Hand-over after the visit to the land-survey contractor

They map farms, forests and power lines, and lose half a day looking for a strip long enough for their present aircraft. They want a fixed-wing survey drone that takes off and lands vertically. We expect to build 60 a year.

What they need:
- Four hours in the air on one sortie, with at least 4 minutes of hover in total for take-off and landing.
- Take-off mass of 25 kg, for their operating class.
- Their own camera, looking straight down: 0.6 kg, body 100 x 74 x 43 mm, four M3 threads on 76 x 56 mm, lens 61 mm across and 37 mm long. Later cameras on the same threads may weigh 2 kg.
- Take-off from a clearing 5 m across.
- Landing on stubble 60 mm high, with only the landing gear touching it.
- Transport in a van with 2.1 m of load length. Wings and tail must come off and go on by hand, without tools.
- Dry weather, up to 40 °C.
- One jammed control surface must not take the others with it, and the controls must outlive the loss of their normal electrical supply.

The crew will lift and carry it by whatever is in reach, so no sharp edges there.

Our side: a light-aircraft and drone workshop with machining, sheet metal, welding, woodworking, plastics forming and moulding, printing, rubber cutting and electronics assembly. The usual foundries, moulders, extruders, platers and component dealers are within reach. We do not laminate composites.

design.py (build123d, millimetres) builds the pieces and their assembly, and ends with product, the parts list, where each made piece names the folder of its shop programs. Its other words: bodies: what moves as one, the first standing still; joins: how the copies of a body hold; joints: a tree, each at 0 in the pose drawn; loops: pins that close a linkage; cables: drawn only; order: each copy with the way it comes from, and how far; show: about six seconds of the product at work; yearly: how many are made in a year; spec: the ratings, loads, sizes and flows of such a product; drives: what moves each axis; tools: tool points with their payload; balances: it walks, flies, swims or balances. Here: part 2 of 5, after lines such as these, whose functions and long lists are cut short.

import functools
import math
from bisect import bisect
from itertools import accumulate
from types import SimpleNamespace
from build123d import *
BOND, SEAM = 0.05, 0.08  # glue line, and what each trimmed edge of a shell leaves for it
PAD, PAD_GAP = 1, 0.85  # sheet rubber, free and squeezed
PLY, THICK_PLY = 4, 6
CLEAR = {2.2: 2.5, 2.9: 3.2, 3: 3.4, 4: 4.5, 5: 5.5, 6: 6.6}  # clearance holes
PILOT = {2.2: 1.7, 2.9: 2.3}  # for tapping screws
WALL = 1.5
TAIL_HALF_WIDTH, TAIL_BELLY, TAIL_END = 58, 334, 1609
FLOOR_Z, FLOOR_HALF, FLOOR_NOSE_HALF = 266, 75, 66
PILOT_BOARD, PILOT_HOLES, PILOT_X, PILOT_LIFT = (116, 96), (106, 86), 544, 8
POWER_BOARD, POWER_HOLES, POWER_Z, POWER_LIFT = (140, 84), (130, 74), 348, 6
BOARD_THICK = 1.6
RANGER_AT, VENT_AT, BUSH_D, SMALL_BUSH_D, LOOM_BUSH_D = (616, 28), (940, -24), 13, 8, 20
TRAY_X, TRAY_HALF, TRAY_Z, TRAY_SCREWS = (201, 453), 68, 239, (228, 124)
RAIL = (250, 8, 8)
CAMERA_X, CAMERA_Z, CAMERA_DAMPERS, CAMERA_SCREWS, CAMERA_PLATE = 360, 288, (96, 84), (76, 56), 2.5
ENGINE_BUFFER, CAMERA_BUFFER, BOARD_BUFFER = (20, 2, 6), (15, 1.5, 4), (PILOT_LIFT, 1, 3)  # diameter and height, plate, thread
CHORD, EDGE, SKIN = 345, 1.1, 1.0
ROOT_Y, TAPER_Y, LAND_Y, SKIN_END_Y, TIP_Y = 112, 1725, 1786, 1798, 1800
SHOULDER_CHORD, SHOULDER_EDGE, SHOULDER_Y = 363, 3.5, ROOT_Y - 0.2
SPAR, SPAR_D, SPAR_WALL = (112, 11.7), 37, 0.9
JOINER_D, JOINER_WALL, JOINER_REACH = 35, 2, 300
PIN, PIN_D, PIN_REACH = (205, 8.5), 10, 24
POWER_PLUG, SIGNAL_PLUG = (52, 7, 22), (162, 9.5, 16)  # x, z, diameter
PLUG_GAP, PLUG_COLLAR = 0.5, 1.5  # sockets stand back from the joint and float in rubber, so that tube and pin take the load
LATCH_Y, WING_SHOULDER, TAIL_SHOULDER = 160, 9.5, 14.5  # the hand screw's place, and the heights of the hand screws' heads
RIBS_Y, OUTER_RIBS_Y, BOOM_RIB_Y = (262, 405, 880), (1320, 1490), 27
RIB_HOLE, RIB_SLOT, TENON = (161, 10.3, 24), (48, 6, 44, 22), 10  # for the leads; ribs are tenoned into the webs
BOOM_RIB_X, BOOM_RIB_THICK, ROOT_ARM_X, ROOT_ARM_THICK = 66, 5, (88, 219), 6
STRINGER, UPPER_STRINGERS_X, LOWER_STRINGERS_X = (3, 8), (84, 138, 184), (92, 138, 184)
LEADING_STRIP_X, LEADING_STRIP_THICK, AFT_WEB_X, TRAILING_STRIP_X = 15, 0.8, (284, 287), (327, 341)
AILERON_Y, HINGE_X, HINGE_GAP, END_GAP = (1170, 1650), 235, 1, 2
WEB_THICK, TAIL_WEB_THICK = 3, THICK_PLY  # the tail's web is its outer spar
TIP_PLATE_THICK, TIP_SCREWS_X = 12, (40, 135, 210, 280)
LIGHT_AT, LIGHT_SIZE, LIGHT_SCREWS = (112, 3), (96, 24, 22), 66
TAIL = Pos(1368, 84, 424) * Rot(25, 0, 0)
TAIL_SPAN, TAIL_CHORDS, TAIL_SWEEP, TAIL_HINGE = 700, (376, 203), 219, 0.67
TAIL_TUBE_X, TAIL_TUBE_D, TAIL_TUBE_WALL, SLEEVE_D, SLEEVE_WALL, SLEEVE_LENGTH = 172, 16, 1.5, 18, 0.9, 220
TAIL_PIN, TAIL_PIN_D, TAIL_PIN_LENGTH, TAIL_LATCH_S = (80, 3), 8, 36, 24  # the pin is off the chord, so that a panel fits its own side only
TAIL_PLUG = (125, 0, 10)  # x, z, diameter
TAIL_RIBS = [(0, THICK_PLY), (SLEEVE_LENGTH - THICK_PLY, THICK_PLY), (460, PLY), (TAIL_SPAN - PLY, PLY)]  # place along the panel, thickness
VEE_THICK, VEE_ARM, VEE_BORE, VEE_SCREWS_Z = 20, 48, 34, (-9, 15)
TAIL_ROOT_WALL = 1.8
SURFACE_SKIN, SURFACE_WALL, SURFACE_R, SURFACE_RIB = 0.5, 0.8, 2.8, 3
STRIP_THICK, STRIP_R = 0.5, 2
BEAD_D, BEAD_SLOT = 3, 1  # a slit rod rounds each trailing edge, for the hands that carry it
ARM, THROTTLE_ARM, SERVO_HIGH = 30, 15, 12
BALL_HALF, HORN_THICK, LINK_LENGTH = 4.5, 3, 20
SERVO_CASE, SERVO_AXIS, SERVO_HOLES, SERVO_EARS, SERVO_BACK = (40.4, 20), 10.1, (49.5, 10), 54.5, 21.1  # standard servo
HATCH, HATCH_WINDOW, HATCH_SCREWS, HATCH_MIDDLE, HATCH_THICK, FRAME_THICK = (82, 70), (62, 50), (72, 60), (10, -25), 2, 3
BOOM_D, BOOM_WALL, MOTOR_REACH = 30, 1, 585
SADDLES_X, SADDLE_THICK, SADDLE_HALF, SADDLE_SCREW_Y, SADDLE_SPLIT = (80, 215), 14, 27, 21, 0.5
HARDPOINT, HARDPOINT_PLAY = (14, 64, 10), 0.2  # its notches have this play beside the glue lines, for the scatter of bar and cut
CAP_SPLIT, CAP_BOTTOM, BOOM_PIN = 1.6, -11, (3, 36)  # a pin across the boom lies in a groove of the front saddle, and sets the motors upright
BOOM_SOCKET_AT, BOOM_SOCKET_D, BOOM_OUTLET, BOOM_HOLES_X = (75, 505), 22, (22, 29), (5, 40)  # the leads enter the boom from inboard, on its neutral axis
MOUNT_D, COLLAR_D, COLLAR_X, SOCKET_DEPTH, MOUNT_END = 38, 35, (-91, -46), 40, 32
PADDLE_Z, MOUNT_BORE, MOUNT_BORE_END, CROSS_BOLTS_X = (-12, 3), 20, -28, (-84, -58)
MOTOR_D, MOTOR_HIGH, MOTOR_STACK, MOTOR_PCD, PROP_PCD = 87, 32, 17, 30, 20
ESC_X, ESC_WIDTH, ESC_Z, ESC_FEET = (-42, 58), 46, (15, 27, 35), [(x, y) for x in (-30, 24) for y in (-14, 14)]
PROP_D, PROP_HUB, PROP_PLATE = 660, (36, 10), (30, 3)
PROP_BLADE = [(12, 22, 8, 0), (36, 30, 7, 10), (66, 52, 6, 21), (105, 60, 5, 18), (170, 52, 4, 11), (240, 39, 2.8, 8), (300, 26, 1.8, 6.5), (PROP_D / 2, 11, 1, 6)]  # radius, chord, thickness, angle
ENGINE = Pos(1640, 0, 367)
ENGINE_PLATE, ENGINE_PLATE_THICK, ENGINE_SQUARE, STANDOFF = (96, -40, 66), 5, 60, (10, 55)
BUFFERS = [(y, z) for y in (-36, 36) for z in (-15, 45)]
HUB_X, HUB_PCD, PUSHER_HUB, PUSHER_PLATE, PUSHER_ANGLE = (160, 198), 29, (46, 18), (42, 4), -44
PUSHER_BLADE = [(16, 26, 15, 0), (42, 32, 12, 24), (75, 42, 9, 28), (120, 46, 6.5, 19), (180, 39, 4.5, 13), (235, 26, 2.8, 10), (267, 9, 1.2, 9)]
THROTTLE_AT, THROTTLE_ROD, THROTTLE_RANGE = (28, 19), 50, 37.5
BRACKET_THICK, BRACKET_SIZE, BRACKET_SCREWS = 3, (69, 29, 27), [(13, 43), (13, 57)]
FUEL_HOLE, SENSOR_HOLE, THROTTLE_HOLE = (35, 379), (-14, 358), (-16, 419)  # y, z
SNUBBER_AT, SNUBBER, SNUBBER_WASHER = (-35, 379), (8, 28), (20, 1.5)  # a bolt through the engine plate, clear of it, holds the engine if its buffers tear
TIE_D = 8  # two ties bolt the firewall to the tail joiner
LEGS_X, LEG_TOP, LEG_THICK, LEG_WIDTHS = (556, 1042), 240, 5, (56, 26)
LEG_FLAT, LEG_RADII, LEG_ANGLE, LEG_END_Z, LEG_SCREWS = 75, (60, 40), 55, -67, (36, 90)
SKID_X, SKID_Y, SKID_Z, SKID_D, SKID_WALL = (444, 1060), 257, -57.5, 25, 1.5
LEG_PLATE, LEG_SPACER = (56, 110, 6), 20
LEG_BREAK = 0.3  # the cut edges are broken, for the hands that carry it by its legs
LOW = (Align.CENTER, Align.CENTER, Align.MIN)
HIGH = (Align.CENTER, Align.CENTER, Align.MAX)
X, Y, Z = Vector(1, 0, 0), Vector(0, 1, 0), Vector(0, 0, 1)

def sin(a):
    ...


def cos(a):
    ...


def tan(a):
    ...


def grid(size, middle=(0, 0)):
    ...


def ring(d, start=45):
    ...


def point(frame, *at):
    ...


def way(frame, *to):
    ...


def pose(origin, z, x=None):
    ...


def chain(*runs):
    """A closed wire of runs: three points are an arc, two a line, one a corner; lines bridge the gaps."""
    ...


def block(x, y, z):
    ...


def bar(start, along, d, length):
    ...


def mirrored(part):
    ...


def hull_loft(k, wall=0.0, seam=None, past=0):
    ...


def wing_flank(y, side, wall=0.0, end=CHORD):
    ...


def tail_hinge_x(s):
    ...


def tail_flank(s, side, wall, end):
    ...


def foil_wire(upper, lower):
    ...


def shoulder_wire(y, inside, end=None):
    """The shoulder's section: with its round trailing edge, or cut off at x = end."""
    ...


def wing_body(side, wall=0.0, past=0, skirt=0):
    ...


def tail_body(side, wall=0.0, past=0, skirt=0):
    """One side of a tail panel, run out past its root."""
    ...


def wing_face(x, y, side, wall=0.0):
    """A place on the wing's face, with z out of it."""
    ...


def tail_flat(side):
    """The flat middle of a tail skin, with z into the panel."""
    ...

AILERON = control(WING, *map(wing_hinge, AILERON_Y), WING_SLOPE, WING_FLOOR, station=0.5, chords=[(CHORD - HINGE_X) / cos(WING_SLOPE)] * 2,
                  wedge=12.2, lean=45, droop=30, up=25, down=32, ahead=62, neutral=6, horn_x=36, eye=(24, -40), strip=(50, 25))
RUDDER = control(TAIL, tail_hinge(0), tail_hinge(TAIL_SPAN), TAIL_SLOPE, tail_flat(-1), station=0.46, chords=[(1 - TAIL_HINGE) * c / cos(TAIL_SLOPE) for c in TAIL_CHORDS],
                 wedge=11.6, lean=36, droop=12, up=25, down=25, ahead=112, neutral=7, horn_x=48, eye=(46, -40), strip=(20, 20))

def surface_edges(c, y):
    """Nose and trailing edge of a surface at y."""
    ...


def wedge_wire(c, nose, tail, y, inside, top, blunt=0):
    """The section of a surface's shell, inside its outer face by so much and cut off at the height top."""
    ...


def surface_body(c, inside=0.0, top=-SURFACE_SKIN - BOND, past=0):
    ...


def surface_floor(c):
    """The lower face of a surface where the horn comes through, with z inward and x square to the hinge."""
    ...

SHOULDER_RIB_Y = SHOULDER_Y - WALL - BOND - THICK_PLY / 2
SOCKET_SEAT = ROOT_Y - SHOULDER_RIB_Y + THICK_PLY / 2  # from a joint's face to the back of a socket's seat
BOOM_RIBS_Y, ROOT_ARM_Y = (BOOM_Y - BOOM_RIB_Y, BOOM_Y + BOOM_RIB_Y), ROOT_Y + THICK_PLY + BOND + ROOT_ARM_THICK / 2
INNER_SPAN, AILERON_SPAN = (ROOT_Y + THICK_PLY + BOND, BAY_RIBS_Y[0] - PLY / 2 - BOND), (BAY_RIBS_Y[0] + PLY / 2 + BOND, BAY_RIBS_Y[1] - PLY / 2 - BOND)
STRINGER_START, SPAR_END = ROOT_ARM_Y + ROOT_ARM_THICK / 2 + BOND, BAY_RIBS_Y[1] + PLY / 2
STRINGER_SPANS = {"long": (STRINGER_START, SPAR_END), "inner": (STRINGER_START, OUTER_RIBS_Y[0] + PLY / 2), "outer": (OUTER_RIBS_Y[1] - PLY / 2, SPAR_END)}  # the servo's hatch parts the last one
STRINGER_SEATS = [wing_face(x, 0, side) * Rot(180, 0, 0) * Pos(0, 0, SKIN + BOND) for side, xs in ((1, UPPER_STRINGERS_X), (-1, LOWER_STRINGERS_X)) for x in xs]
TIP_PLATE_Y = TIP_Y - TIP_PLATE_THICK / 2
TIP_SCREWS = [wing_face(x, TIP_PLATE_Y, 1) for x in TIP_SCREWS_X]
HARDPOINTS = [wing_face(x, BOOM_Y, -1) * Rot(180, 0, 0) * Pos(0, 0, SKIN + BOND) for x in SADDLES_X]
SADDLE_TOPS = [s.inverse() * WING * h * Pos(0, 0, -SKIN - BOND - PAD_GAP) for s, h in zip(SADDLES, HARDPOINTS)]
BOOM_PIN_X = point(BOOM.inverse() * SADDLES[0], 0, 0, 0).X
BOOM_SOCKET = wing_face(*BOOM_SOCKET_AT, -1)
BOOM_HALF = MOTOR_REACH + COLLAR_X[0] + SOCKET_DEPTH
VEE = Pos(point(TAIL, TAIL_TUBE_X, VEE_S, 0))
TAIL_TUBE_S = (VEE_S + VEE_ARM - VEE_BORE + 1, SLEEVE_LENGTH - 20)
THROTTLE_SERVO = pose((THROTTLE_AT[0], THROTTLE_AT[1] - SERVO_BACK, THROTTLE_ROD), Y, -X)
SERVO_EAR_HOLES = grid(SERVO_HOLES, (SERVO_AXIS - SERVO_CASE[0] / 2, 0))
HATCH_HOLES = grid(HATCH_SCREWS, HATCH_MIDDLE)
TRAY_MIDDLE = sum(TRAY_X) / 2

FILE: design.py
def make_payload_tray():
    length, high, posts = TRAY_X[1] - TRAY_X[0], FLOOR_Z - BOND - RAIL[2] - TRAY_Z, CAMERA_Z - CAMERA_PLATE - CAMERA_BUFFER[0] - TRAY_Z
    dampers = grid(CAMERA_DAMPERS, (CAMERA_X - TRAY_MIDDLE, 0))
    with BuildPart() as tray:
        with BuildSketch():
            RectangleRounded(length, 2 * TRAY_HALF, 5)
        extrude(amount=high)
        chamfer(tray.faces().sort_by(Axis.Z)[0].edges(), 1)
        with BuildSketch(Plane.XY.offset(3)):
            RectangleRounded(length - 4, 2 * TRAY_HALF - 4, 3)
            with Locations(*grid(TRAY_SCREWS)):
                RectangleRounded(22, 12, 3, mode=Mode.SUBTRACT)
        extrude(amount=high, mode=Mode.SUBTRACT)
        with Locations(*dampers):
            Cylinder(7.5, posts, align=LOW)
            Cylinder(CLEAR[4] / 2, posts, align=LOW, mode=Mode.SUBTRACT)
        with Locations(*grid(TRAY_SCREWS)):
            Hole(CLEAR[4] / 2)
        with Locations((CAMERA_X - TRAY_MIDDLE, 0, 3)):
            CounterBoreHole(26, 30.3, 1.8)
    return tray.part


def make_camera_plate():
    with BuildPart() as plate:
        with BuildSketch():
            RectangleRounded(CAMERA_DAMPERS[0] + 18, CAMERA_DAMPERS[1] + 18, 9)
            Circle(32, mode=Mode.SUBTRACT)
            for size, d in ((CAMERA_DAMPERS, CLEAR[4]), (CAMERA_SCREWS, CLEAR[3])):
                with Locations(*grid(size)):
                    Circle(d / 2, mode=Mode.SUBTRACT)
        extrude(amount=-CAMERA_PLATE)
    return plate.part


def board(size, holes):
    with BuildPart() as card:
        with BuildSketch():
            RectangleRounded(*size, 3)
            with Locations(*grid(holes)):
                Circle(1.6, mode=Mode.SUBTRACT)
        extrude(amount=BOARD_THICK)
    return card.part


def make_autopilot_board():
    return board(PILOT_BOARD, PILOT_HOLES)


def make_power_board():
    return board(POWER_BOARD, POWER_HOLES)


# Tubes lie along y. A hole is (y, diameter, through both walls, the side that it comes from).

CROSS_NUTS = {"joiner nut": (10, 33, 5), "tail nut": (7, 14, 4)}  # bonded across a tube, in holes of both its walls: diameter, length, thread
SKID_NUT = (SKID_D - 2 * SKID_WALL - 0.3, 9, 10, 5)  # bonded in a skid, near its end: diameter, bore, length, thread


def latch_holes(y, nut):
    d, _, thread = CROSS_NUTS[nut]
    return [(y, CLEAR[thread], False, Z), (y, d + 2 * BOND, True, X)]


TUBES = {  # diameter, wall, from, to, holes
    "wing socket": (SPAR_D, SPAR_WALL, -SHOULDER_RIB_Y - THICK_PLY / 2, SHOULDER_RIB_Y + THICK_PLY / 2, []),
    "wing joiner": (JOINER_D, JOINER_WALL, -ROOT_Y - JOINER_REACH, ROOT_Y + JOINER_REACH, latch_holes(-LATCH_Y, "joiner nut") + latch_holes(LATCH_Y, "joiner nut")),
    "incidence pin": (PIN_D, 1.5, -ROOT_Y - PIN_REACH, ROOT_Y + PIN_REACH, []),
    "spar": (SPAR_D, SPAR_WALL, ROOT_Y, SPAR_END, [(LATCH_Y, CLEAR[5], False, Z)]),
    "tail sleeve": (SLEEVE_D, SLEEVE_WALL, 0, SLEEVE_LENGTH, [(TAIL_LATCH_S, CLEAR[4], False, Z)]),
    "tail tube": (TAIL_TUBE_D, TAIL_TUBE_WALL, *TAIL_TUBE_S, latch_holes(TAIL_LATCH_S, "tail nut")),
    "tail pin": (TAIL_PIN_D, 1.5, -14, TAIL_PIN_LENGTH - 14, []),
    "boom": (BOOM_D, BOOM_WALL, -BOOM_HALF, BOOM_HALF, [(BOOM_PIN_X, BOOM_PIN[0], True, X), *((y, BUSH_D, False, X) for y in BOOM_HOLES_X),
                                                        *((side * (MOTOR_REACH + x), CLEAR[3], True, Z) for side in (-1, 1) for x in CROSS_BOLTS_X)]),
    "skid": (SKID_D, SKID_WALL, *SKID_X, [(x, CLEAR[5], False, Z) for x in LEGS_X]),
    "firewall tie": (TIE_D, 1.5, VEE.position.X + VEE_THICK / 2, TAIL_END, []),
}
SIZED = {"wing joiner": 0.15, "tail tube": 0.1}  # taken off the diameter, for a sure fit in the raw bore of spar and sleeve
CHAMFERED = {"wing joiner": 1.2}  # at both ends
LEAD_INS = {"incidence pin": (1.2, 4), "tail tube": (1, 3), "tail pin": (1, 3)}  # taper at both ends: depth, length


def tube(name):
    d, wall, start, end, holes = TUBES[name]
    with BuildPart() as length:
        with BuildSketch(Plane.XZ.offset(-end)):
            Circle((d - SIZED.get(name, 0)) / 2)
            Circle(d / 2 - wall, mode=Mode.SUBTRACT)
        extrude(amount=end - start)
        for k in (0, -1):
            face = length.faces().sort_by(Axis.Y)[k]
            if name in LEAD_INS:
                chamfer(face.outer_wire().edges(), *LEAD_INS[name], reference=face)
            elif name in CHAMFERED:
                chamfer(face.outer_wire().edges(), CHAMFERED[name])
        for y, size, through, side in holes:
            with Locations(pose(Y * y + side * (d / 2), side)):
                Hole(size / 2, None if through else d / 2)
    return length.part


def make_wing_socket():
    return tube("wing socket")


def make_wing_joiner():
    return tube("wing joiner")


def tube_nut(d, bore, length, thread):
    with BuildPart() as nut:
        with BuildSketch(Plane.XZ):
            Circle(d / 2)
            if bore:
                Circle(bore / 2, mode=Mode.SUBTRACT)
        extrude(amount=length / 2, both=True)
        chamfer(nut.faces().sort_by(Axis.Y)[-1].outer_wire().edges(), 0.3)
        with Locations((0, 0, d / 2)):
            Hole(thread / 2, d / 2 if bore else None)
    return nut.part


def cross_nut(name):
    d, length, thread = CROSS_NUTS[name]
    return d, 0, length, thread


def make_joiner_nut():
    return tube_nut(*cross_nut("joiner nut"))


def make_tail_nut():
    return tube_nut(*cross_nut("tail nut"))


def make_skid_nut():
    return tube_nut(*SKID_NUT)


def make_firewall_tie():
    return tube("firewall tie")


def make_incidence_pin():
    return tube("incidence pin")


def make_spar():
    return tube("spar")


def make_tail_sleeve():
    return tube("tail sleeve")


def make_tail_tube():
    return tube("tail tube")


def make_tail_pin():
    return tube("tail pin")


def make_boom():
    return tube("boom")


def make_skid():
    return tube("skid")


# Wing


def aileron_notch(side):
    """The flat face of a skin at the hinge, with z into the wing and x along the span, and the aileron's cut-out on it."""
    at = wing_face(HINGE_X - HINGE_GAP, 0, side)
    with BuildSketch() as notch:
        with Locations((sum(AILERON_Y) / 2, side * 70)):
            RectangleRounded(AILERON_Y[1] - AILERON_Y[0] + 2 * END_GAP, 140, 2)
    return pose(at.position, -way(at, Z), Y), notch.sketch.face()


def hatch_window(c):
    with BuildSketch() as window:
        with Locations(HATCH_MIDDLE):
            RectangleRounded(*HATCH_WINDOW, 2)
    return window.sketch.face().moved(c.hatch)


def hatch_drills(c):
    return [(c.hatch * Pos(x, y, 0) * Rot(180, 0, 0), CLEAR[3]) for x, y in HATCH_HOLES]


def wing_drills(side):
    """Holes of a wing skin: the place on its face, with z out of it, and the diameter."""
    if side > 0:
        return [(wing_face(SPAR[0], LATCH_Y, 1), 11), *((at, CLEAR[2.2]) for at in TIP_SCREWS)]
    saddles = [(h * Pos(0, y, -SKIN - BOND) * Rot(180, 0, 0), 5) for h in HARDPOINTS for y in (-SADDLE_SCREW_Y, SADDLE_SCREW_Y)]
    return saddles + [(BOOM_SOCKET, BOOM_SOCKET_D + 0.5)] + hatch_drills(AILERON)


def pierce(face, depth=4):
    normal = face.normal_at()
    return Solid.extrude(face.moved(Pos(normal * -depth)), normal * 2 * depth)


def drills(holes):
    return [bar(point(at, 0, 0, 3), -way(at, Z), d, 7) for at, d in holes]


@functools.cache
def wing_skin(side):
    at, notch = aileron_notch(side)
    with BuildPart() as skin:
        add(wing_body(side))
        add(wing_body(side, SKIN, 3, 3), mode=Mode.SUBTRACT)
        split(bisect_by=Plane.XY.offset(side * SEAM), keep=Keep.TOP if side > 0 else Keep.BOTTOM)
        add(pierce(notch.moved(at)), mode=Mode.SUBTRACT)
        if side < 0:
            add(pierce(hatch_window(AILERON)), mode=Mode.SUBTRACT)
        add(drills(wing_drills(side)), mode=Mode.SUBTRACT)
    return skin.part


def make_right_upper_wing_skin():
    return wing_skin(1)


def make_right_lower_wing_skin():
    return wing_skin(-1)


def make_left_upper_wing_skin():
    return mirrored(wing_skin(1))


def make_left_lower_wing_skin():
    return mirrored(wing_skin(-1))


def rib(wire, thick, holes=(), slots=(), notches=(), start=None, tenon=None):
    """A rib about y = 0, cut off ahead of x = start. Holes are (x, z, diameter), slots (x, z, length, height), notches (seat, width, depth), the tenon (z, length)."""
    face = Face(wire)
    with BuildPart() as plate:
        extrude(face.moved(Pos(0, -face.center().Y - thick / 2, 0)), thick, dir=Y)
        if start:
            split(bisect_by=Plane.YZ.offset(start))
        if tenon:
            with Locations((face.bounding_box().max.X, 0, tenon[0])):
                Box(2 * tenon[1], thick, TENON)
        if holes or slots:
            with BuildSketch(Plane.XZ):
                for x, z, d in holes:
                    with Locations((x, z)):
                        Circle(d / 2)
                for x, z, length, height in slots:
                    with Locations((x, z)):
                        SlotOverall(length, height)
            extrude(amount=thick, both=True, mode=Mode.SUBTRACT)
        for seat, width, depth in notches:
            with Locations(Pos(0, -seat.position.Y, 0) * seat * Pos(0, 0, depth + BOND)):
                Box(width + 2 * BOND, 2 * thick, depth + 2, align=HIGH, mode=Mode.SUBTRACT)
    return plate.part


def wing_rib_wire(y=0, end=CHORD - 9, wall=SKIN + BOND):
    return foil_wire(*(wing_flank(y, side, wall, end) for side in (1, -1)))


def between_skins(x):
    """Heights of the lower and the upper glue line, behind the spar."""
    return [wing_flank(0, side, SKIN + BOND, x)[-1][-1][2] for side in (-1, 1)]


SPAR_HOLE = (*SPAR, SPAR_D + 2 * BOND)
PIN_HOLE = (*PIN, PIN_D + 0.2)
STRINGER_NOTCHES = [(seat, *STRINGER) for seat in STRINGER_SEATS]
WEB_X = HINGE_X - HINGE_GAP - 0.5 - WEB_THICK
WEB_Z = between_skins(WEB_X + WEB_THICK)
RIB_TENON = (sum(WEB_Z) / 2, WEB_THICK)


def make_root_rib():
    return rib(wing_rib_wire(), THICK_PLY, [SPAR_HOLE, PIN_HOLE, *((x, z, d + 2 * BOND) for x, z, d in (POWER_PLUG, SIGNAL_PLUG))])


def make_root_arm():
    """With the root rib it takes a rotor's 63 N m from the spar to the incidence pin, at 2.4 MPa in the glue."""
    return rib(wing_rib_wire(end=ROOT_ARM_X[1]), ROOT_ARM_THICK, [SPAR_HOLE, PIN_HOLE, (*SIGNAL_PLUG[:2], SIGNAL_PLUG[2] + 6)], start=ROOT_ARM_X[0])


def make_shoulder_rib():
    collars = [(x, z, d + 2 * (PLUG_COLLAR + BOND)) for x, z, d in (POWER_PLUG, SIGNAL_PLUG)]
    return rib(shoulder_wire(SHOULDER_Y - WALL, WALL + BOND, 300), THICK_PLY, [SPAR_HOLE, (*PIN, PIN_D + 2 * BOND), *collars])


def make_wing_rib():
    return rib(wing_rib_wire(end=WEB_X - BOND), PLY, [SPAR_HOLE, RIB_HOLE], [RIB_SLOT], STRINGER_NOTCHES, LEADING_STRIP_X + 1, RIB_TENON)


def make_aileron_bay_rib():
    return rib(wing_rib_wire(), PLY, [SPAR_HOLE, RIB_HOLE], [RIB_SLOT], STRINGER_NOTCHES, LEADING_STRIP_X + 1)


def make_boom_rib():
    """Two of them take a rotor's 63 N m from the saddles to the spar."""
    notches = STRINGER_NOTCHES + [(seat, HARDPOINT[0] + HARDPOINT_PLAY, HARDPOINT[2]) for seat in HARDPOINTS]
    return rib(wing_rib_wire(end=WEB_X - BOND), BOOM_RIB_THICK, [SPAR_HOLE, RIB_HOLE], (), notches, BOOM_RIB_X, RIB_TENON)


def web(span, ribs):
    """Its mortises set the ribs (y, thickness) at their stations and in line."""
    with BuildPart() as plate:
        add(block((0, WEB_THICK), span, WEB_Z))
        for y, thick in ribs:
            with Locations((0, y, RIB_TENON[0])):
                Box(2 * WEB_THICK, thick + 2 * BOND, TENON + 2 * BOND, mode=Mode.SUBTRACT)
    return plate.part


def make_rear_web():
    return web(INNER_SPAN, [(y, PLY) for y in RIBS_Y] + [(y, BOOM_RIB_THICK) for y in BOOM_RIBS_Y])


def make_aileron_web():
    return web(AILERON_SPAN, [(y, PLY) for y in OUTER_RIBS_Y])


def stringer(name):
    """Let into the ribs, stringers and webs leave no flat of the skin more than 52 wide."""
    start, end = STRINGER_SPANS[name]
    with BuildPart() as strip:
        Box(STRINGER[0], end - start, STRINGER[1], align=LOW)
    return strip.part


def make_long_stringer():
    return stringer("long")


def make_inner_stringer():
    return stringer("inner")


def make_outer_stringer():
    return stringer("outer")


def filler_section(xs):
    (a, d), (b, c) = ([(x, z) for z in between_skins(x)] for x in xs)
    return [a, b, c, d]


def filler(xs):
    """A bevelled strip between the two skins."""
    with BuildPart() as strip:
        with BuildSketch(Plane.XZ):
            Polygon(*filler_section(xs), align=None)
        extrude(amount=(INNER_SPAN[1] - INNER_SPAN[0]) / 2, both=True)
    return strip.part


def make_aft_web():
    return filler(AFT_WEB_X)


def make_trailing_strip():
    return filler(TRAILING_STRIP_X)


LEADING_STRIP_Y = (INNER_SPAN[0], TAPER_Y)


def nose_body(wall, past=0):
    """The wing's nose inside a wall, about the middle of its strip."""
    with BuildPart() as body:
        extrude(Face(wing_rib_wire(wall=wall)), (LEADING_STRIP_Y[1] - LEADING_STRIP_Y[0]) / 2 + past, dir=Y, both=True)
        split(bisect_by=Plane.YZ.offset(LEADING_STRIP_X + past), keep=Keep.BOTTOM)
    return body.part


def make_leading_strip():
    """Both skins lap it at the leading edge."""
    with BuildPart() as strip:
        add(nose_body(SKIN + BOND))
        add(nose_body(SKIN + BOND + LEADING_STRIP_THICK, 1), mode=Mode.SUBTRACT)
    return strip.part


TIP_SCREW_DEPTH = 7


def make_tip_plate():
    with BuildPart() as plate:
        add(rib(wing_rib_wire(TIP_Y, CHORD - 16), TIP_PLATE_THICK, [(*LIGHT_AT, 9)]))
        add([bar((LIGHT_AT[0] + side * LIGHT_SCREWS / 2, -10, LIGHT_AT[1]), Y, PILOT[2.2], 20) for side in (-1, 1)], mode=Mode.SUBTRACT)
        add([bar(at.position - Y * TIP_PLATE_Y, -way(at, Z), PILOT[2.2], SKIN + TIP_SCREW_DEPTH) for at in TIP_SCREWS], mode=Mode.SUBTRACT)
    return plate.part


def hardpoint_screws():
    """The saddle screws in a hardpoint's frame: they stand square to the boom."""
    up = way(SADDLE_TOPS[0].inverse(), Z)
    return [(Vector(0, y, 0), up) for y in (-SADDLE_SCREW_Y, SADDLE_SCREW_Y)]


def make_hardpoint():
    with BuildPart() as piece:
        Box(*HARDPOINT, align=LOW)
        add([bar(at - up, up, 4, HARDPOINT[2] + 2) for at, up in hardpoint_screws()], mode=Mode.SUBTRACT)
    return piece.part


# Tail


def tail_trim(side):
    """The hinge edge of a tail skin: the plane that it is cut square to, and the scrap on it."""
    at = tail_flat(side)
    at = pose(at.position, way(at, Z), way(at, Y))
    a, b = (point(at.inverse(), tail_flank(s, side, 0, tail_hinge_x(s) - HINGE_GAP)[-1][-1]) for s in (-10, TAIL_SPAN + 10))
    return at, [(a.X, a.Y), (b.X, b.Y), (b.X, b.Y - 40), (a.X, a.Y - 40)]


def tail_drills(side):
    latch = point(tail_flat(-1).inverse(), TAIL_TUBE_X, TAIL_LATCH_S, 0)
    return [(tail_flat(-1) * Pos(latch.X, latch.Y, 0) * Rot(180, 0, 0), 11), *hatch_drills(RUDDER)] if side < 0 else []


@functools.cache
def tail_skin(side):
    at, scrap = tail_trim(side)
    with BuildPart() as skin:
        add(tail_body(side))
        add(tail_body(side, SKIN, 3, 3), mode=Mode.SUBTRACT)
        split(bisect_by=Plane.XZ, keep=Keep.BOTTOM)
        split(bisect_by=Plane.XY.offset(side * SEAM), keep=Keep.TOP if side > 0 else Keep.BOTTOM)
        add(pierce(Face(chain(*([p] for p in scrap))).moved(at), 30), mode=Mode.SUBTRACT)
        if side < 0:
            add([pierce(hatch_window(RUDDER)), *drills(tail_drills(side))], mode=Mode.SUBTRACT)
    return skin.part


def make_right_upper_tail_skin():
    return tail_skin(1)


def make_right_lower_tail_skin():
    return tail_skin(-1)


def make_left_upper_tail_skin():
    return mirrored(tail_skin(1))


def make_left_lower_tail_skin():
    return mirrored(tail_skin(-1))


TAIL_WEB_BACK = HINGE_GAP + 0.5
TAIL_HINGE_WAY = Vector(tail_hinge_x(TAIL_SPAN) - tail_hinge_x(0), TAIL_SPAN, 0)
TAIL_WEB = pose((tail_hinge_x(0) - TAIL_WEB_BACK, 0, 0), Z, TAIL_HINGE_WAY.cross(Z))


def tail_rib(k, holes=(), slots=(), tenon=None):
    s, thick = TAIL_RIBS[k]
    swept = TAIL_HINGE_WAY.normalized()
    end = tail_hinge_x(max(s, TAIL_WEB_THICK * swept.X)) - TAIL_WEB_BACK - TAIL_WEB_THICK / swept.Y - BOND
    return rib(foil_wire(*(tail_flank(s + thick, side, SKIN + 2 * BOND, end) for side in (1, -1))), thick, holes, slots, tenon=tenon)


SLEEVE_HOLE = (TAIL_TUBE_X, 0, SLEEVE_D + 2 * BOND)
TAIL_TENON = (0, TAIL_WEB_THICK - 0.5)


def make_tail_root_rib():
    return tail_rib(0, [SLEEVE_HOLE, (*TAIL_PIN, TAIL_PIN_D + 0.2), (*TAIL_PLUG[:2], TAIL_PLUG[2] + 2 * BOND)], tenon=TAIL_TENON)


def make_tail_inner_rib():
    """It is solid from the sleeve to the web, whose bending it takes."""
    return tail_rib(1, [SLEEVE_HOLE], [(TAIL_PLUG[0], 0, 40, 14)], TAIL_TENON)


def make_tail_outer_rib():
    return tail_rib(2, slots=[(232, 0, 110, 13)])


def make_tail_tip_rib():
    return tail_rib(3)


def make_tail_web():
    high = [tail_flank(s, 1, SKIN + BOND, tail_hinge_x(s) - TAIL_WEB_BACK)[-1][-1][2] for s in (0, TAIL_SPAN)]
    end, swept = TAIL_HINGE_WAY.length - 0.5, TAIL_HINGE_WAY.normalized()
    skew = TAIL_WEB_THICK * swept.X / swept.Y
    with BuildPart() as plate:
        with BuildSketch(Plane.YZ):
            Polygon((0, -high[0]), (end, -high[1]), (end, high[1]), (0, high[0]), align=None)
            for s, thick in TAIL_RIBS[:2]:
                with Locations(((s + thick / 2) / swept.Y - skew / 2, 0)):
                    Rectangle(thick / swept.Y + skew + 2 * BOND, TENON + 2 * BOND, mode=Mode.SUBTRACT)
        extrude(amount=-TAIL_WEB_THICK)
    return plate.part


@functools.cache
def make_right_tail_root():
    """A cup that opens toward the fuselage, with a webbed boss for the tube, and one each for the pin and the socket."""

    def body(wall, start):
        return Solid.make_loft([foil_wire(*(tail_flank(s, side, wall, TAIL_END - TAIL.position.X - wall) for side in (1, -1))) for s in (start, -0.2 - wall)], ruled=True)

    pin, socket, seat = (TAIL_PIN[0], 0, TAIL_PIN[1]), (TAIL_PLUG[0], 0, TAIL_PLUG[1]), TAIL_PLUG[2] + 2 * PLUG_COLLAR + 0.2
    with BuildPart() as root:
        add(body(0, -60))
        with BuildPart(mode=Mode.SUBTRACT):
            add(body(TAIL_ROOT_WALL, -61))
            add([bar((TAIL_TUBE_X, 0, 0), -Y, TAIL_TUBE_D + 8, 70), bar(pin, -Y, TAIL_PIN_D + 5, 14), bar(socket, -Y, seat + 5, SOCKET_SEAT)], mode=Mode.SUBTRACT)
            add(block((TAIL_TUBE_X - 2, TAIL_TUBE_X + 2), (-70, 0), (-30, 30)), mode=Mode.SUBTRACT)
        add([hull_loft(k, -BOND).moved(TAIL.inverse()) for k in (2, 3)], mode=Mode.SUBTRACT)
        for at, d, depth in (((TAIL_TUBE_X, 0, 0), TAIL_TUBE_D + 0.1, 60), (socket, seat, 60), (pin, TAIL_PIN_D + 0.2, 15)):
            add(bar(at, -Y, d, depth), mode=Mode.SUBTRACT)
    return root.part


def make_left_tail_root():
    return mirrored(make_right_tail_root())


VEE_WAYS = [Vector(0, side * way(TAIL, Y).Y, way(TAIL, Y).Z) for side in (1, -1)]


def vee_outline():
    along, across, half = Vector(VEE_WAYS[0].Y, VEE_WAYS[0].Z), Vector(-VEE_WAYS[0].Z, VEE_WAYS[0].Y), VEE_THICK / 2
    right = [Vector(7, -16), along * VEE_ARM - across * half, along * VEE_ARM + across * half, Vector(12, 23)]
    with BuildSketch() as outline:
        Polygon(*right, *[(-p.X, p.Y) for p in right[::-1]], align=None)
    return outline.sketch


def make_tail_joiner():
    with BuildPart() as vee:
        extrude(Plane.YZ * vee_outline(), VEE_THICK / 2, both=True)
        add([bar(along * VEE_ARM, -along, TAIL_TUBE_D + 0.03, VEE_BORE) for along in VEE_WAYS], mode=Mode.SUBTRACT)
        add([bar((-VEE_THICK / 2, 0, z), X, 4, VEE_THICK) for z in VEE_SCREWS_Z], mode=Mode.SUBTRACT)
    return vee.part


# Ailerons and ruddervators


def horn_slot(c):
    with BuildSketch() as slot:
        SlotOverall(14, HORN_THICK + 0.4)
    return slot.sketch.face().moved(surface_floor(c))


def surface_shell(c):
    with BuildPart() as shell:
        add(surface_body(c))
        add(surface_body(c, SURFACE_WALL, 1, 1), mode=Mode.SUBTRACT)
        add(pierce(horn_slot(c)), mode=Mode.SUBTRACT)
    return shell.part


def surface_skin(c):
    (a, b), (d, e) = ([(x, end.Y) for x in surface_edges(c, end.Y)] for end in c.ends)
    with BuildPart() as skin:
        with BuildSketch():
            Polygon(a, b, e, d, align=None)
            with Locations(c.skew.inverse() * Pos(c.horn_x, 0)):
                Rectangle(8.4, HORN_THICK + 0.3, mode=Mode.SUBTRACT)
        extrude(amount=-SURFACE_SKIN)
    return skin.part


def surface_ribs_y(c):
    return c.ends[0].Y + SURFACE_RIB / 2, c.ends[1].Y - SURFACE_RIB / 2


def surface_rib(c, k):
    y = surface_ribs_y(c)[k]
    nose, tail = surface_edges(c, y + SURFACE_RIB / 2)[0], surface_edges(c, y - SURFACE_RIB / 2)[1]
    return rib(wedge_wire(c, nose, tail, y, SURFACE_WALL + BOND, -SURFACE_SKIN - BOND, 1.5), SURFACE_RIB)


def horn_root(c):
    return Vector(c.horn_x, (c.skew * surface_floor(c)).position.Z)


def horn(c):
    """A rib inside the surface, with an arm below and a locating tab through the upper skin."""
    floor = c.skew * surface_floor(c)
    slope = way(floor, X)
    tail = floor.position.X + (-SURFACE_SKIN - floor.position.Z) * slope.X / slope.Z
    cut = SimpleNamespace(lean=c.lean, wedge=math.degrees(math.asin(slope.Z)))
    root, eye = horn_root(c), Vector(c.eye)
    with BuildPart() as plate:
        add(rib(wedge_wire(cut, HINGE_GAP + 0.2, tail, 0, SURFACE_WALL + 2 * BOND, -SURFACE_SKIN - BOND, 4), HORN_THICK))
        with BuildSketch(Plane.XZ):
            SlotArc(Edge.make_line(root + (root - eye).normalized() * 4, eye), 8)
            with Locations((c.horn_x, -1)):
                RectangleRounded(8, 5, 1)
            with Locations(eye):
                Circle(1.5, mode=Mode.SUBTRACT)
        extrude(amount=HORN_THICK / 2, both=True)
    return plate.part


def strip_length(c):
    return math.floor((c.ends[1] - c.ends[0]).length - 2 * abs(way(c.skew, X).Y) * c.strip[1])


def hinge_strip(c):
    """Aramid tape over the hinge line, bent as the surface hangs."""
    lead = STRIP_R * tan(c.droop / 2)
    arc = lambda r: [Vector(-lead + r * sin(a), -strip_length(c) / 2, r * cos(a) - STRIP_R) for a in (0, c.droop / 2, c.droop)]
    inner, outer, aft = arc(STRIP_R), arc(STRIP_R + STRIP_THICK), Vector(cos(c.droop), 0, -sin(c.droop)) * (c.strip[1] - lead)
    fore = X * (lead - c.strip[0])
    with BuildPart() as strip:
        extrude(Face(chain([inner[0] + fore], inner, [inner[2] + aft], [outer[2] + aft], outer[::-1], [outer[0] + fore])), strip_length(c), dir=Y)
    return strip.part


def trailing_edge(c):
    """The middle of a surface's trailing edge, with y along it, and its length."""
    a, b = (Vector(surface_edges(c, end.Y)[1], end.Y, 0) for end in c.ends)
    return pose((a + b) / 2, Z, (b - a).cross(Z)), (b - a).length


def edge_bead(c):
    """A round rod, slit to its middle, over the trailing edge."""
    length = trailing_edge(c)[1]
    with BuildPart() as bead:
        add(bar((BOND, -length / 2, BOND - BEAD_SLOT / 2), Y, BEAD_D, length))
        chamfer(bead.edges().filter_by(GeomType.CIRCLE), 0.5)
        add(block((-BEAD_D, BOND), (-length, length), (BOND - BEAD_SLOT, BOND)), mode=Mode.SUBTRACT)
    return bead.part


def servo_hatch(c):
    servo = c.hatch.inverse() * c.servo
    with BuildPart() as hatch:
        for side in (-1, 1):  # lugs for the servo's ears
            with Locations(servo * Pos(SERVO_AXIS - SERVO_CASE[0] / 2 + side * (SERVO_CASE[0] / 2 + 5.2), way(servo, Y).Z * -2, 0)):
                Box(9.8, 24, 9, align=HIGH)
        with BuildSketch(Plane.XY.offset(-PAD_GAP)):
            with Locations(HATCH_MIDDLE):
                RectangleRounded(*HATCH, 5)
            with Locations(*HATCH_HOLES):
                Circle(CLEAR[3] / 2, mode=Mode.SUBTRACT)
            with Locations((0, -BALL_HALF - HORN_THICK / 2)):
                RectangleRounded(54, 5.5, 1, mode=Mode.SUBTRACT)
        extrude(amount=-HATCH_THICK)
        with Locations(*[servo * Pos(x, y) for x, y in SERVO_EAR_HOLES]):
            Cylinder(PILOT[2.9] / 2, 9, align=HIGH, mode=Mode.SUBTRACT)
    return hatch.part


def hatch_surround(thick, d):
    with BuildPart() as plate:
        with BuildSketch():
            with Locations(HATCH_MIDDLE):
                RectangleRounded(*HATCH, 5)
                RectangleRounded(*HATCH_WINDOW, 2, mode=Mode.SUBTRACT)
            with Locations(*HATCH_HOLES):
                Circle(d / 2, mode=Mode.SUBTRACT)
        extrude(amount=thick)
    return plate.part


def make_servo_frame():
    return hatch_surround(FRAME_THICK, 3)


def make_hatch_gasket():
    return hatch_surround(PAD, CLEAR[3])

def make_aileron_shell():
    return surface_shell(AILERON)


def make_aileron_skin():
    return surface_skin(AILERON)


def make_aileron_rib():
    return surface_rib(AILERON, 0)


def make_aileron_horn():
    return horn(AILERON)


def make_aileron_hinge():
    return hinge_strip(AILERON)


def make_aileron_bead():
    return edge_bead(AILERON)


def make_right_wing_hatch():
    return servo_hatch(AILERON)


def make_left_wing_hatch():
    return mirrored(servo_hatch(AILERON))


def make_right_ruddervator_shell():
    return surface_shell(RUDDER)


def make_left_ruddervator_shell():
    return mirrored(surface_shell(RUDDER))


def make_ruddervator_skin():
    return surface_skin(RUDDER)


def make_ruddervator_root_rib():
    return surface_rib(RUDDER, 0)


def make_ruddervator_tip_rib():
    return surface_rib(RUDDER, 1)


def make_ruddervator_horn():
    return horn(RUDDER)


def make_ruddervator_hinge():
    return hinge_strip(RUDDER)


def make_ruddervator_bead():
    return edge_bead(RUDDER)


def make_right_tail_hatch():
    return servo_hatch(RUDDER)


def make_left_tail_hatch():
    return mirrored(servo_hatch(RUDDER))


# Booms


def saddle_outline(high):
    with BuildSketch() as outline:
        with Locations((0, SADDLE_SPLIT)):
            Rectangle(2 * SADDLE_HALF, high - SADDLE_SPLIT, align=(Align.CENTER, Align.MIN))
        Circle(BOOM_D / 2, mode=Mode.SUBTRACT)
    return outline.sketch


def saddle(k):
    with BuildPart() as seat:
        extrude(Plane.YZ * saddle_outline(SADDLE_TOPS[k].position.Z + 2), SADDLE_THICK / 2, both=True)
        split(bisect_by=Plane(SADDLE_TOPS[k]), keep=Keep.BOTTOM)
        with GridLocations(0, 2 * SADDLE_SCREW_Y, 1, 2):
            Hole(CLEAR[4] / 2)
        if k == 0:
            Box(BOOM_PIN[0] + 2 * BOND, 2 * SADDLE_HALF, BOOM_PIN[0] + 2 * BOND, mode=Mode.SUBTRACT)
    return seat.part


def make_front_saddle():
    return saddle(0)


def make_rear_saddle():
    return saddle(1)


def make_saddle_pad():
    with BuildPart() as pad:
        Box(SADDLE_THICK, 2 * SADDLE_HALF, PAD, align=LOW)
        with GridLocations(0, 2 * SADDLE_SCREW_Y, 1, 2):
            Hole(2.5)
    return pad.part


def cap_outline():
    with BuildSketch() as outline:
        Circle(BOOM_D / 2 + 3.5)
        Rectangle(2 * SADDLE_HALF, -2 * CAP_BOTTOM)
        Circle(BOOM_D / 2, mode=Mode.SUBTRACT)
        split(bisect_by=Plane.XZ.offset(CAP_SPLIT))
        fillet([v for v in outline.vertices() if abs(math.hypot(v.X, v.Y) - BOOM_D / 2 - 3.5) < 1e-6], 3.5)
    return outline.sketch


def make_saddle_cap():
    with BuildPart() as cap:
        extrude(Plane.YZ * cap_outline(), SADDLE_THICK / 2, both=True)
        with GridLocations(0, 2 * SADDLE_SCREW_Y, 1, 2):
            Hole(CLEAR[4] / 2)
    return cap.part


MOUNT_SOCKET_D, MOUNT_SEAT, MOUNT_TAP = BOOM_D + 0.1, 4.5, (9, 12)  # counterbore's depth; thread's and drill's depth
MOUNT_OUTSIDE = [(COLLAR_X[0], COLLAR_D / 2 - 0.5), (COLLAR_X[0] + 0.5, COLLAR_D / 2), (COLLAR_X[1] - 1.5, COLLAR_D / 2), (COLLAR_X[1], MOUNT_D / 2), (MOUNT_END - 2, MOUNT_D / 2), (MOUNT_END, MOUNT_D / 2 - 2)]
MOUNT_INSIDE = [(COLLAR_X[0], MOUNT_SOCKET_D / 2 + 0.5), (COLLAR_X[0] + 0.5, MOUNT_SOCKET_D / 2), (COLLAR_X[0] + SOCKET_DEPTH + 0.5, MOUNT_SOCKET_D / 2), (COLLAR_X[0] + SOCKET_DEPTH + 0.5, MOUNT_BORE / 2)]


def make_motor_mount():
    with BuildPart() as mount:
        with BuildSketch():
            drilled = [(MOUNT_BORE_END, MOUNT_BORE / 2), (MOUNT_BORE_END + MOUNT_BORE / 2 / tan(70), 0), (MOUNT_END, 0)]
            Polygon(*MOUNT_INSIDE, *drilled, *MOUNT_OUTSIDE[::-1], align=None)
        revolve(axis=Axis.X)
        add([block((COLLAR_X[1], 40), (-20, 20), z) for z in ((-20, PADDLE_Z[0]), (PADDLE_Z[1], 20))], mode=Mode.SUBTRACT)
        with Locations(*[(x, y, PADDLE_Z[1]) for x, y in ring(MOTOR_PCD)]):
            Hole(CLEAR[4] / 2)
            Hole(4, MOUNT_SEAT)
        with Locations(*[(x, y, PADDLE_Z[1]) for x, y in ESC_FEET]):
            Hole(1.5, MOUNT_TAP[0])
            Hole(1.25, MOUNT_TAP[1])
        Hole(6)
        with Locations(*[(x, 0) for x in CROSS_BOLTS_X]):
            Hole(CLEAR[3] / 2)
    return mount.part


def prop_plate(size, pcd, d, bore):
    with BuildPart() as plate:
        with BuildSketch():
            Circle(size[0] / 2)
            Circle(bore / 2, mode=Mode.SUBTRACT)
            with Locations(*ring(pcd)):
                Circle(CLEAR[d] / 2, mode=Mode.SUBTRACT)
        extrude(amount=size[1])
    return plate.part


def make_rotor_plate():
    return prop_plate(PROP_PLATE, PROP_PCD, 3, 8)


def make_pusher_plate():
    return prop_plate(PUSHER_PLATE, HUB_PCD, 5, 10.3)


# Engine mount


def make_engine_plate():
    width, bottom, top = ENGINE_PLATE
    with BuildPart() as plate:
        with BuildSketch(Plane.YZ):
            with Locations((0, (bottom + top) / 2)):
                RectangleRounded(width, top - bottom, 10)
            with Locations((0, 2)):
                RectangleRounded(42, 60, 8, mode=Mode.SUBTRACT)
            for places, d in ((grid((ENGINE_SQUARE, ENGINE_SQUARE)), CLEAR[5]), (BUFFERS, CLEAR[6]), (BRACKET_SCREWS, 4), ([(y, z - ENGINE.position.Z) for y, z in (FUEL_HOLE, THROTTLE_HOLE, SNUBBER_AT)], BUSH_D)):
                with Locations(*places):
                    Circle(d / 2, mode=Mode.SUBTRACT)
        extrude(amount=-ENGINE_PLATE_THICK)
    return plate.part


STANDOFF_BORE = 5.3


def make_engine_standoff():
    with BuildPart() as post:
        Cylinder(STANDOFF[0] / 2, STANDOFF[1], align=LOW)
        chamfer(post.edges().filter_by(GeomType.CIRCLE), 0.5)
        Hole(STANDOFF_BORE / 2)
    return post.part


BRACKET_Y = THROTTLE_AT[1] - SERVO_BACK  # the face that the servo's ears lie on


def make_throttle_bracket():
    length, high, flange = BRACKET_SIZE
    t = BRACKET_THICK
    with BuildPart() as bracket:
        with BuildSketch(Plane.XY.offset(THROTTLE_ROD)) as section:
            with Locations((0, BRACKET_Y - t)):
                Polygon((0, 0), (length, 0), (length, t), (t, t), (t, flange), (0, flange), align=None)
            fillet(section.vertices().sort_by_distance((t, BRACKET_Y, 0))[0], t)
            fillet(section.vertices().sort_by_distance((0, BRACKET_Y - t, 0))[0], 2 * t)
        extrude(amount=high / 2, both=True)
        with Locations(THROTTLE_SERVO * Pos(SERVO_AXIS - SERVO_CASE[0] / 2, 0)):
            Box(SERVO_CASE[0] + 0.5, SERVO_CASE[1] + 0.5, 2 * t, mode=Mode.SUBTRACT)
        with Locations(*[THROTTLE_SERVO * Pos(x, y) for x, y in SERVO_EAR_HOLES]):
            Hole(1.5, t)
        add([bar((0, y, z), X, CLEAR[4], t) for y, z in BRACKET_SCREWS], mode=Mode.SUBTRACT)
    return bracket.part


# Landing gear

LEG_FOOT_Y = SKID_Y - SKID_D / 2


def leg_side(inside):
    """The right half of a leg's front view, inside its upper face by so much: knee and ankle, each an arc."""
    outer = [r + LEG_THICK for r in LEG_RADII]
    knee = Vector(0, LEG_FLAT, LEG_TOP - outer[0])
    y = LEG_FOOT_Y - outer[1]
    slant = (y - LEG_FLAT - (outer[0] - outer[1]) * sin(LEG_ANGLE)) / cos(LEG_ANGLE)
    ankle = Vector(0, y, knee.Z + (outer[0] - outer[1]) * cos(LEG_ANGLE) - slant * sin(LEG_ANGLE))
    arc = lambda centre, r, a, b: [centre + Vector(0, sin(t), cos(t)) * (r - inside) for t in (a, (a + b) / 2, b)]
    return [arc(knee, outer[0], 0, LEG_ANGLE), arc(ankle, outer[1], LEG_ANGLE, 90), [Vector(0, LEG_FOOT_Y - inside, LEG_END_Z)]]


def leg_section(width, top, slope):
    """A cross-section under a place on the leg's upper face, where that falls by slope."""
    with BuildSketch(Plane(top, x_dir=X, z_dir=(0, -cos(slope), sin(slope)))) as section:
        Rectangle(width, LEG_THICK, align=(Align.CENTER, Align.MAX))
        chamfer(section.vertices(), LEG_BREAK)
    return section.sketch.face()


def make_leg():
    (knee, ankle, (foot,)), (wide, narrow) = leg_side(0), LEG_WIDTHS
    flat, upright = leg_section(wide, knee[0], 0), leg_section(narrow, ankle[-1], 90)
    taper = [leg_section(wide, knee[-1], LEG_ANGLE), leg_section(narrow, ankle[0], LEG_ANGLE)]
    with BuildPart() as leg:
        extrude(flat, LEG_FLAT, dir=-Y)
        revolve(flat, Axis(knee[0] - Z * (LEG_RADII[0] + LEG_THICK), -X), LEG_ANGLE)
        loft(taper, ruled=True)
        revolve(upright, Axis(ankle[-1] - Y * (LEG_RADII[1] + LEG_THICK), X), 90 - LEG_ANGLE)
        extrude(upright, ankle[-1].Z - foot.Z, dir=-Z)
        chamfer(leg.faces().sort_by(Axis.Z)[0].edges().filter_by(Axis.X), LEG_BREAK)
        add(bar((0, LEG_FOOT_Y, SKID_Z), -Y, CLEAR[5], LEG_THICK), mode=Mode.SUBTRACT)
        mirror(about=Plane.XZ)
        with Locations(*grid(LEG_SCREWS)):
            Hole(CLEAR[5] / 2)
    return leg.part


def make_leg_plate():
    with BuildPart() as plate:
        with BuildSketch():
            RectangleRounded(*LEG_PLATE[:2], 8)
            RectangleRounded(LEG_PLATE[0] - 18, LEG_PLATE[1] - 40, 8, mode=Mode.SUBTRACT)
            with Locations(*grid(LEG_SCREWS)):
                Circle(2.5, mode=Mode.SUBTRACT)
        extrude(amount=LEG_PLATE[2])
    return plate.part


# Bought: lift units. A motor stands on its base at z = 0.

MOTOR_BEARINGS_Z, MOTOR_SHAFT = (2, 20), 12


def make_motor_base():
    with BuildPart() as base:
        Cylinder(MOTOR_D / 2 - 1.5, 7, align=LOW)
        chamfer(base.faces().sort_by(Axis.Z)[0].edges(), 3)
        with BuildSketch():
            with PolarLocations(29, 8, 22.5):
                SlotOverall(16, 13, rotation=90)
        extrude(amount=7, mode=Mode.SUBTRACT)
        Cylinder(13, 25, align=LOW)
        Cylinder(9, 25, align=LOW, mode=Mode.SUBTRACT)
        with Locations((0, 0, 0), (0, 0, 18)):
            Cylinder(10.5, 7, align=LOW, mode=Mode.SUBTRACT)
        with Locations(*ring(MOTOR_PCD)):
            Cylinder(2, 7, align=LOW, mode=Mode.SUBTRACT)
    return base.part


def make_motor_stator():
    with BuildPart() as stator:
        with BuildSketch(Plane.XY.offset(8)):
            Circle(29)
            with PolarLocations(34, 36):
                Rectangle(11, 3.8)
            with PolarLocations(22, 6):
                Circle(5, mode=Mode.SUBTRACT)
            Circle(13, mode=Mode.SUBTRACT)
        extrude(amount=MOTOR_STACK)
    return stator.part


def make_motor_bearing():
    with BuildPart() as bearing:  # 6801, shielded
        Cylinder(10.5, 5, align=LOW)
        Hole(MOTOR_SHAFT / 2 + 0.02)
    return bearing.part


def make_magnet_ring():
    with BuildPart() as magnets:
        with BuildSketch(Plane.XY.offset(9)):
            Circle(MOTOR_D / 2)
            Circle(MOTOR_D / 2 - 3.5, mode=Mode.SUBTRACT)
        extrude(amount=MOTOR_STACK - 1)
    return magnets.part


def make_motor_bell():
    r = MOTOR_D / 2
    with BuildPart() as bell:
        with BuildSketch(Plane.XZ):
            Polygon((0, 1), (MOTOR_SHAFT / 2, 1), (MOTOR_SHAFT / 2, 25.2), (8, 25.2), (8, 26), (r - 3.5, 26), (r - 3.5, 25), (r, 25), (r, 27), (r - 4, 29), (17, 31), (17, MOTOR_HIGH), (4, MOTOR_HIGH), (4, MOTOR_HIGH + 4), (0, MOTOR_HIGH + 4), align=None)
        revolve(axis=Axis.Z)
        with BuildSketch(Plane.XY.offset(25.5)):
            with PolarLocations(28.5, 6):
                SlotOverall(21, 15, rotation=90)
        extrude(amount=7, mode=Mode.SUBTRACT)
        with Locations(*[(x, y, MOTOR_HIGH) for x, y in ring(PROP_PCD)]):
            Hole(1.5, 6)
    return bell.part


def make_speed_controller():
    (x0, x1), (low, top, fins) = ESC_X, ESC_Z
    with BuildPart() as case:
        with BuildSketch(Plane.XZ):
            Polygon((x0 - 4, low), (x1 - 2, low), (x1, low + 2), (x1, top - 3), (x1 - 6, top), (x0 + 6, top), align=None)
            with Locations(*[(x0 + 14 + 12 * k, top) for k in range(7)]):
                Trapezoid(8, fins - top, 72, align=(Align.CENTER, Align.MIN))
        extrude(amount=ESC_WIDTH / 2, both=True)
        with Locations(*[(x, y, PADDLE_Z[1]) for x, y in ESC_FEET]):
            Cylinder(3.5, low - PADDLE_Z[1], align=LOW)
        with Locations(*[(x, y, fins) for x, y in ESC_FEET]):
            CounterBoreHole(CLEAR[3] / 2, 3.3, fins - low - 6)
    return case.part


def propeller(rows, hub, pcd, screw, bore):
    """Two blades about z, which blow toward -z when they turn anticlockwise."""

    def section(r, chord, thick, angle):
        at = Pos(r, 0, hub[1] / 2) * Rot(angle, 0, 0)
        side = lambda lift: Edge.make_spline([point(at, 0, chord * (0.42 - u), thick * lift * v) for u, v in ((0, 0), (0.04, 0.5), (0.3, 1), (0.65, 0.68), (1, 0))])
        return Wire([side(0.62), side(-0.38)])

    blade = Solid.make_loft([section(*row) for row in rows])
    with BuildPart() as prop:
        Cylinder(hub[0] / 2, hub[1], align=LOW)
        with PolarLocations(0, 2):
            add(blade)
        Hole(bore / 2)
        with Locations(*ring(pcd)):
            Hole(CLEAR[screw] / 2)
    return prop.part


@functools.cache
def make_anticlockwise_rotor():
    return propeller(PROP_BLADE, PROP_HUB, PROP_PCD, 3, 8.1)


def make_clockwise_rotor():
    return mirrored(make_anticlockwise_rotor())


def make_pusher_propeller():
    return propeller(PUSHER_BLADE, PUSHER_HUB, HUB_PCD, 5, 10.1)


# Bought: the engine, about its crankshaft, from the plate's aft face

CYLINDER_X, CRANK_D = 78, 15


def make_crankcase():
    x = STANDOFF[1]
    with BuildPart() as case:
        with BuildSketch():
            Polygon((x, 0), (x, 27), (102, 27), (110, 18), (HUB_X[0] - 14, 14), (HUB_X[0] - 12, 17), (HUB_X[0] - 1, 17), (HUB_X[0] - 1, CRANK_D / 2 + 0.03), (100, CRANK_D / 2 + 0.03), (100, 0), align=None)
        revolve(axis=Axis.X)
        add(block((CYLINDER_X - 22, CYLINDER_X + 22), (-22, 22), (-34, 0)))
        with BuildSketch(Plane.YZ.offset(x)):
            for angle in (45, 135):
                SlotCenterToCenter(ENGINE_SQUARE * math.sqrt(2), 12, rotation=angle)
            with Locations(*grid((ENGINE_SQUARE, ENGINE_SQUARE))):
                Circle(2.5, mode=Mode.SUBTRACT)
        extrude(amount=11)
    return case.part


def make_engine_cylinder():
    with BuildPart() as barrel:
        with Locations((CYLINDER_X, 0, -34)):
            Cylinder(21, 78, align=HIGH)
        for k in range(11):
            with BuildSketch(Plane.XY.offset(-42 - 6.6 * k)):
                with Locations((CYLINDER_X, 0)):
                    RectangleRounded(52 + min(k, 4) * 2, 52 + min(k, 4) * 2, 10)
            extrude(amount=-2)
        add(block((CYLINDER_X - 14, CYLINDER_X + 14), (-37, 0), (-70, -50)))  # exhaust port
    return barrel.part


def make_silencer():
    with BuildPart() as can:
        with BuildSketch(Plane.XZ.offset(37)):
            Polygon((14, -30), (102, -30), (102, -60), (96, -116), (24, -116), (14, -60), align=None)
        extrude(amount=34)
        fillet(can.edges().filter_by(Axis.Y), 7)
        fillet(can.faces().sort_by(Axis.Y)[0].edges(), 4)
        add(bar((22, -55, -44), (-3, 0, -1), 15, 30))
        add(bar((22, -55, -44), (-3, 0, -1), 13, 30), mode=Mode.SUBTRACT)
        add(block((16, 101), (-72, -60), (-72, -70)))  # welded seam
    return can.part


def make_plug_cap():
    with BuildPart() as cap:
        with Locations((CYLINDER_X, 0, -112)):
            Cylinder(9, 16, align=HIGH)
        add(bar((CYLINDER_X, 0, -121), -X, 11, 34))
    return cap.part


def make_carburettor():
    with BuildPart() as body:
        add(block((17, STANDOFF[1]), (-24, 11), (-22, 22)))
        fillet(body.edges().filter_by(Axis.X), 4)
        add(bar((3, 0, 0), X, 50, 14))  # air filter
        add(bar((THROTTLE_AT[0], 11, 0), -Y, 5.06, 20), mode=Mode.SUBTRACT)
    return body.part


def make_crankshaft():
    with BuildPart() as crank:
        with BuildSketch():
            Polygon((100.5, 0), (100.5, CRANK_D / 2), (HUB_X[0], CRANK_D / 2), (HUB_X[0], 19), (HUB_X[0] + 12, 19), (HUB_X[0] + 18, 15), (HUB_X[1] - 16, 15), (HUB_X[1] - 13, 22), (HUB_X[1], 22), (HUB_X[1], 5), (HUB_X[1] + 28, 5), (HUB_X[1] + 28, 0), align=None)
        revolve(axis=Axis.X)
        add([bar((HUB_X[1], y, z), -X, 5, 11) for y, z in ring(HUB_PCD)], mode=Mode.SUBTRACT)
    return crank.part


def make_throttle_lever():
    with BuildPart() as lever:
        with BuildSketch(Plane.XY.offset(-BALL_HALF)):
            SlotArc(Edge.make_line((0, 0), (THROTTLE_ARM, 0)), 8)
            with Locations((THROTTLE_ARM, 0)):
                Circle(1.5, mode=Mode.SUBTRACT)
        extrude(amount=-HORN_THICK)
        with Locations((0, 0, -BALL_HALF)):
            Cylinder(2.5, 23, align=HIGH)
    return lever.part


def buffer_plate(d, thick, thread):
    with BuildPart() as plate:
        Cylinder(d / 2 - 0.3, thick, align=LOW)
        Cylinder(0.78 * thread, thread + 1, align=LOW)
        Cylinder(thread / 2, thread, align=LOW, mode=Mode.SUBTRACT)
    return plate.part


def buffer_rubber(d, thick, thread, studs=0):
    with BuildPart() as rubber:
        with Locations((0, 0, d / 2)):
            Cylinder(d / 2, d - 2 * thick)
        with Locations(*[(0, 0, 0), (0, 0, d)][studs:]):
            Cylinder(0.78 * thread + 0.02, 2 * thread + 2.04, mode=Mode.SUBTRACT)
    return rubber.part


def make_engine_buffer_plate():
    return buffer_plate(*ENGINE_BUFFER)


def make_engine_buffer():
    return buffer_rubber(*ENGINE_BUFFER)


def make_camera_buffer_plate():
    return buffer_plate(*CAMERA_BUFFER)


def make_camera_buffer():
    return buffer_rubber(*CAMERA_BUFFER)


def make_board_buffer_plate():
    return buffer_plate(*BOARD_BUFFER)


def make_board_buffer_stud():
    d, thick, thread = BOARD_BUFFER
    with BuildPart() as stud:
        Cylinder(d / 2 - 0.3, thick, align=LOW)
        Cylinder(thread / 2, 2 * thread, align=HIGH)
    return stud.part


def make_board_buffer():
    return buffer_rubber(*BOARD_BUFFER, studs=1)


# Bought: servos and links. A servo's ears lie on z = 0 and its output turns about z.

SPLINE_D, SPLINE_Z = 5.9, (9.6, 15.4)
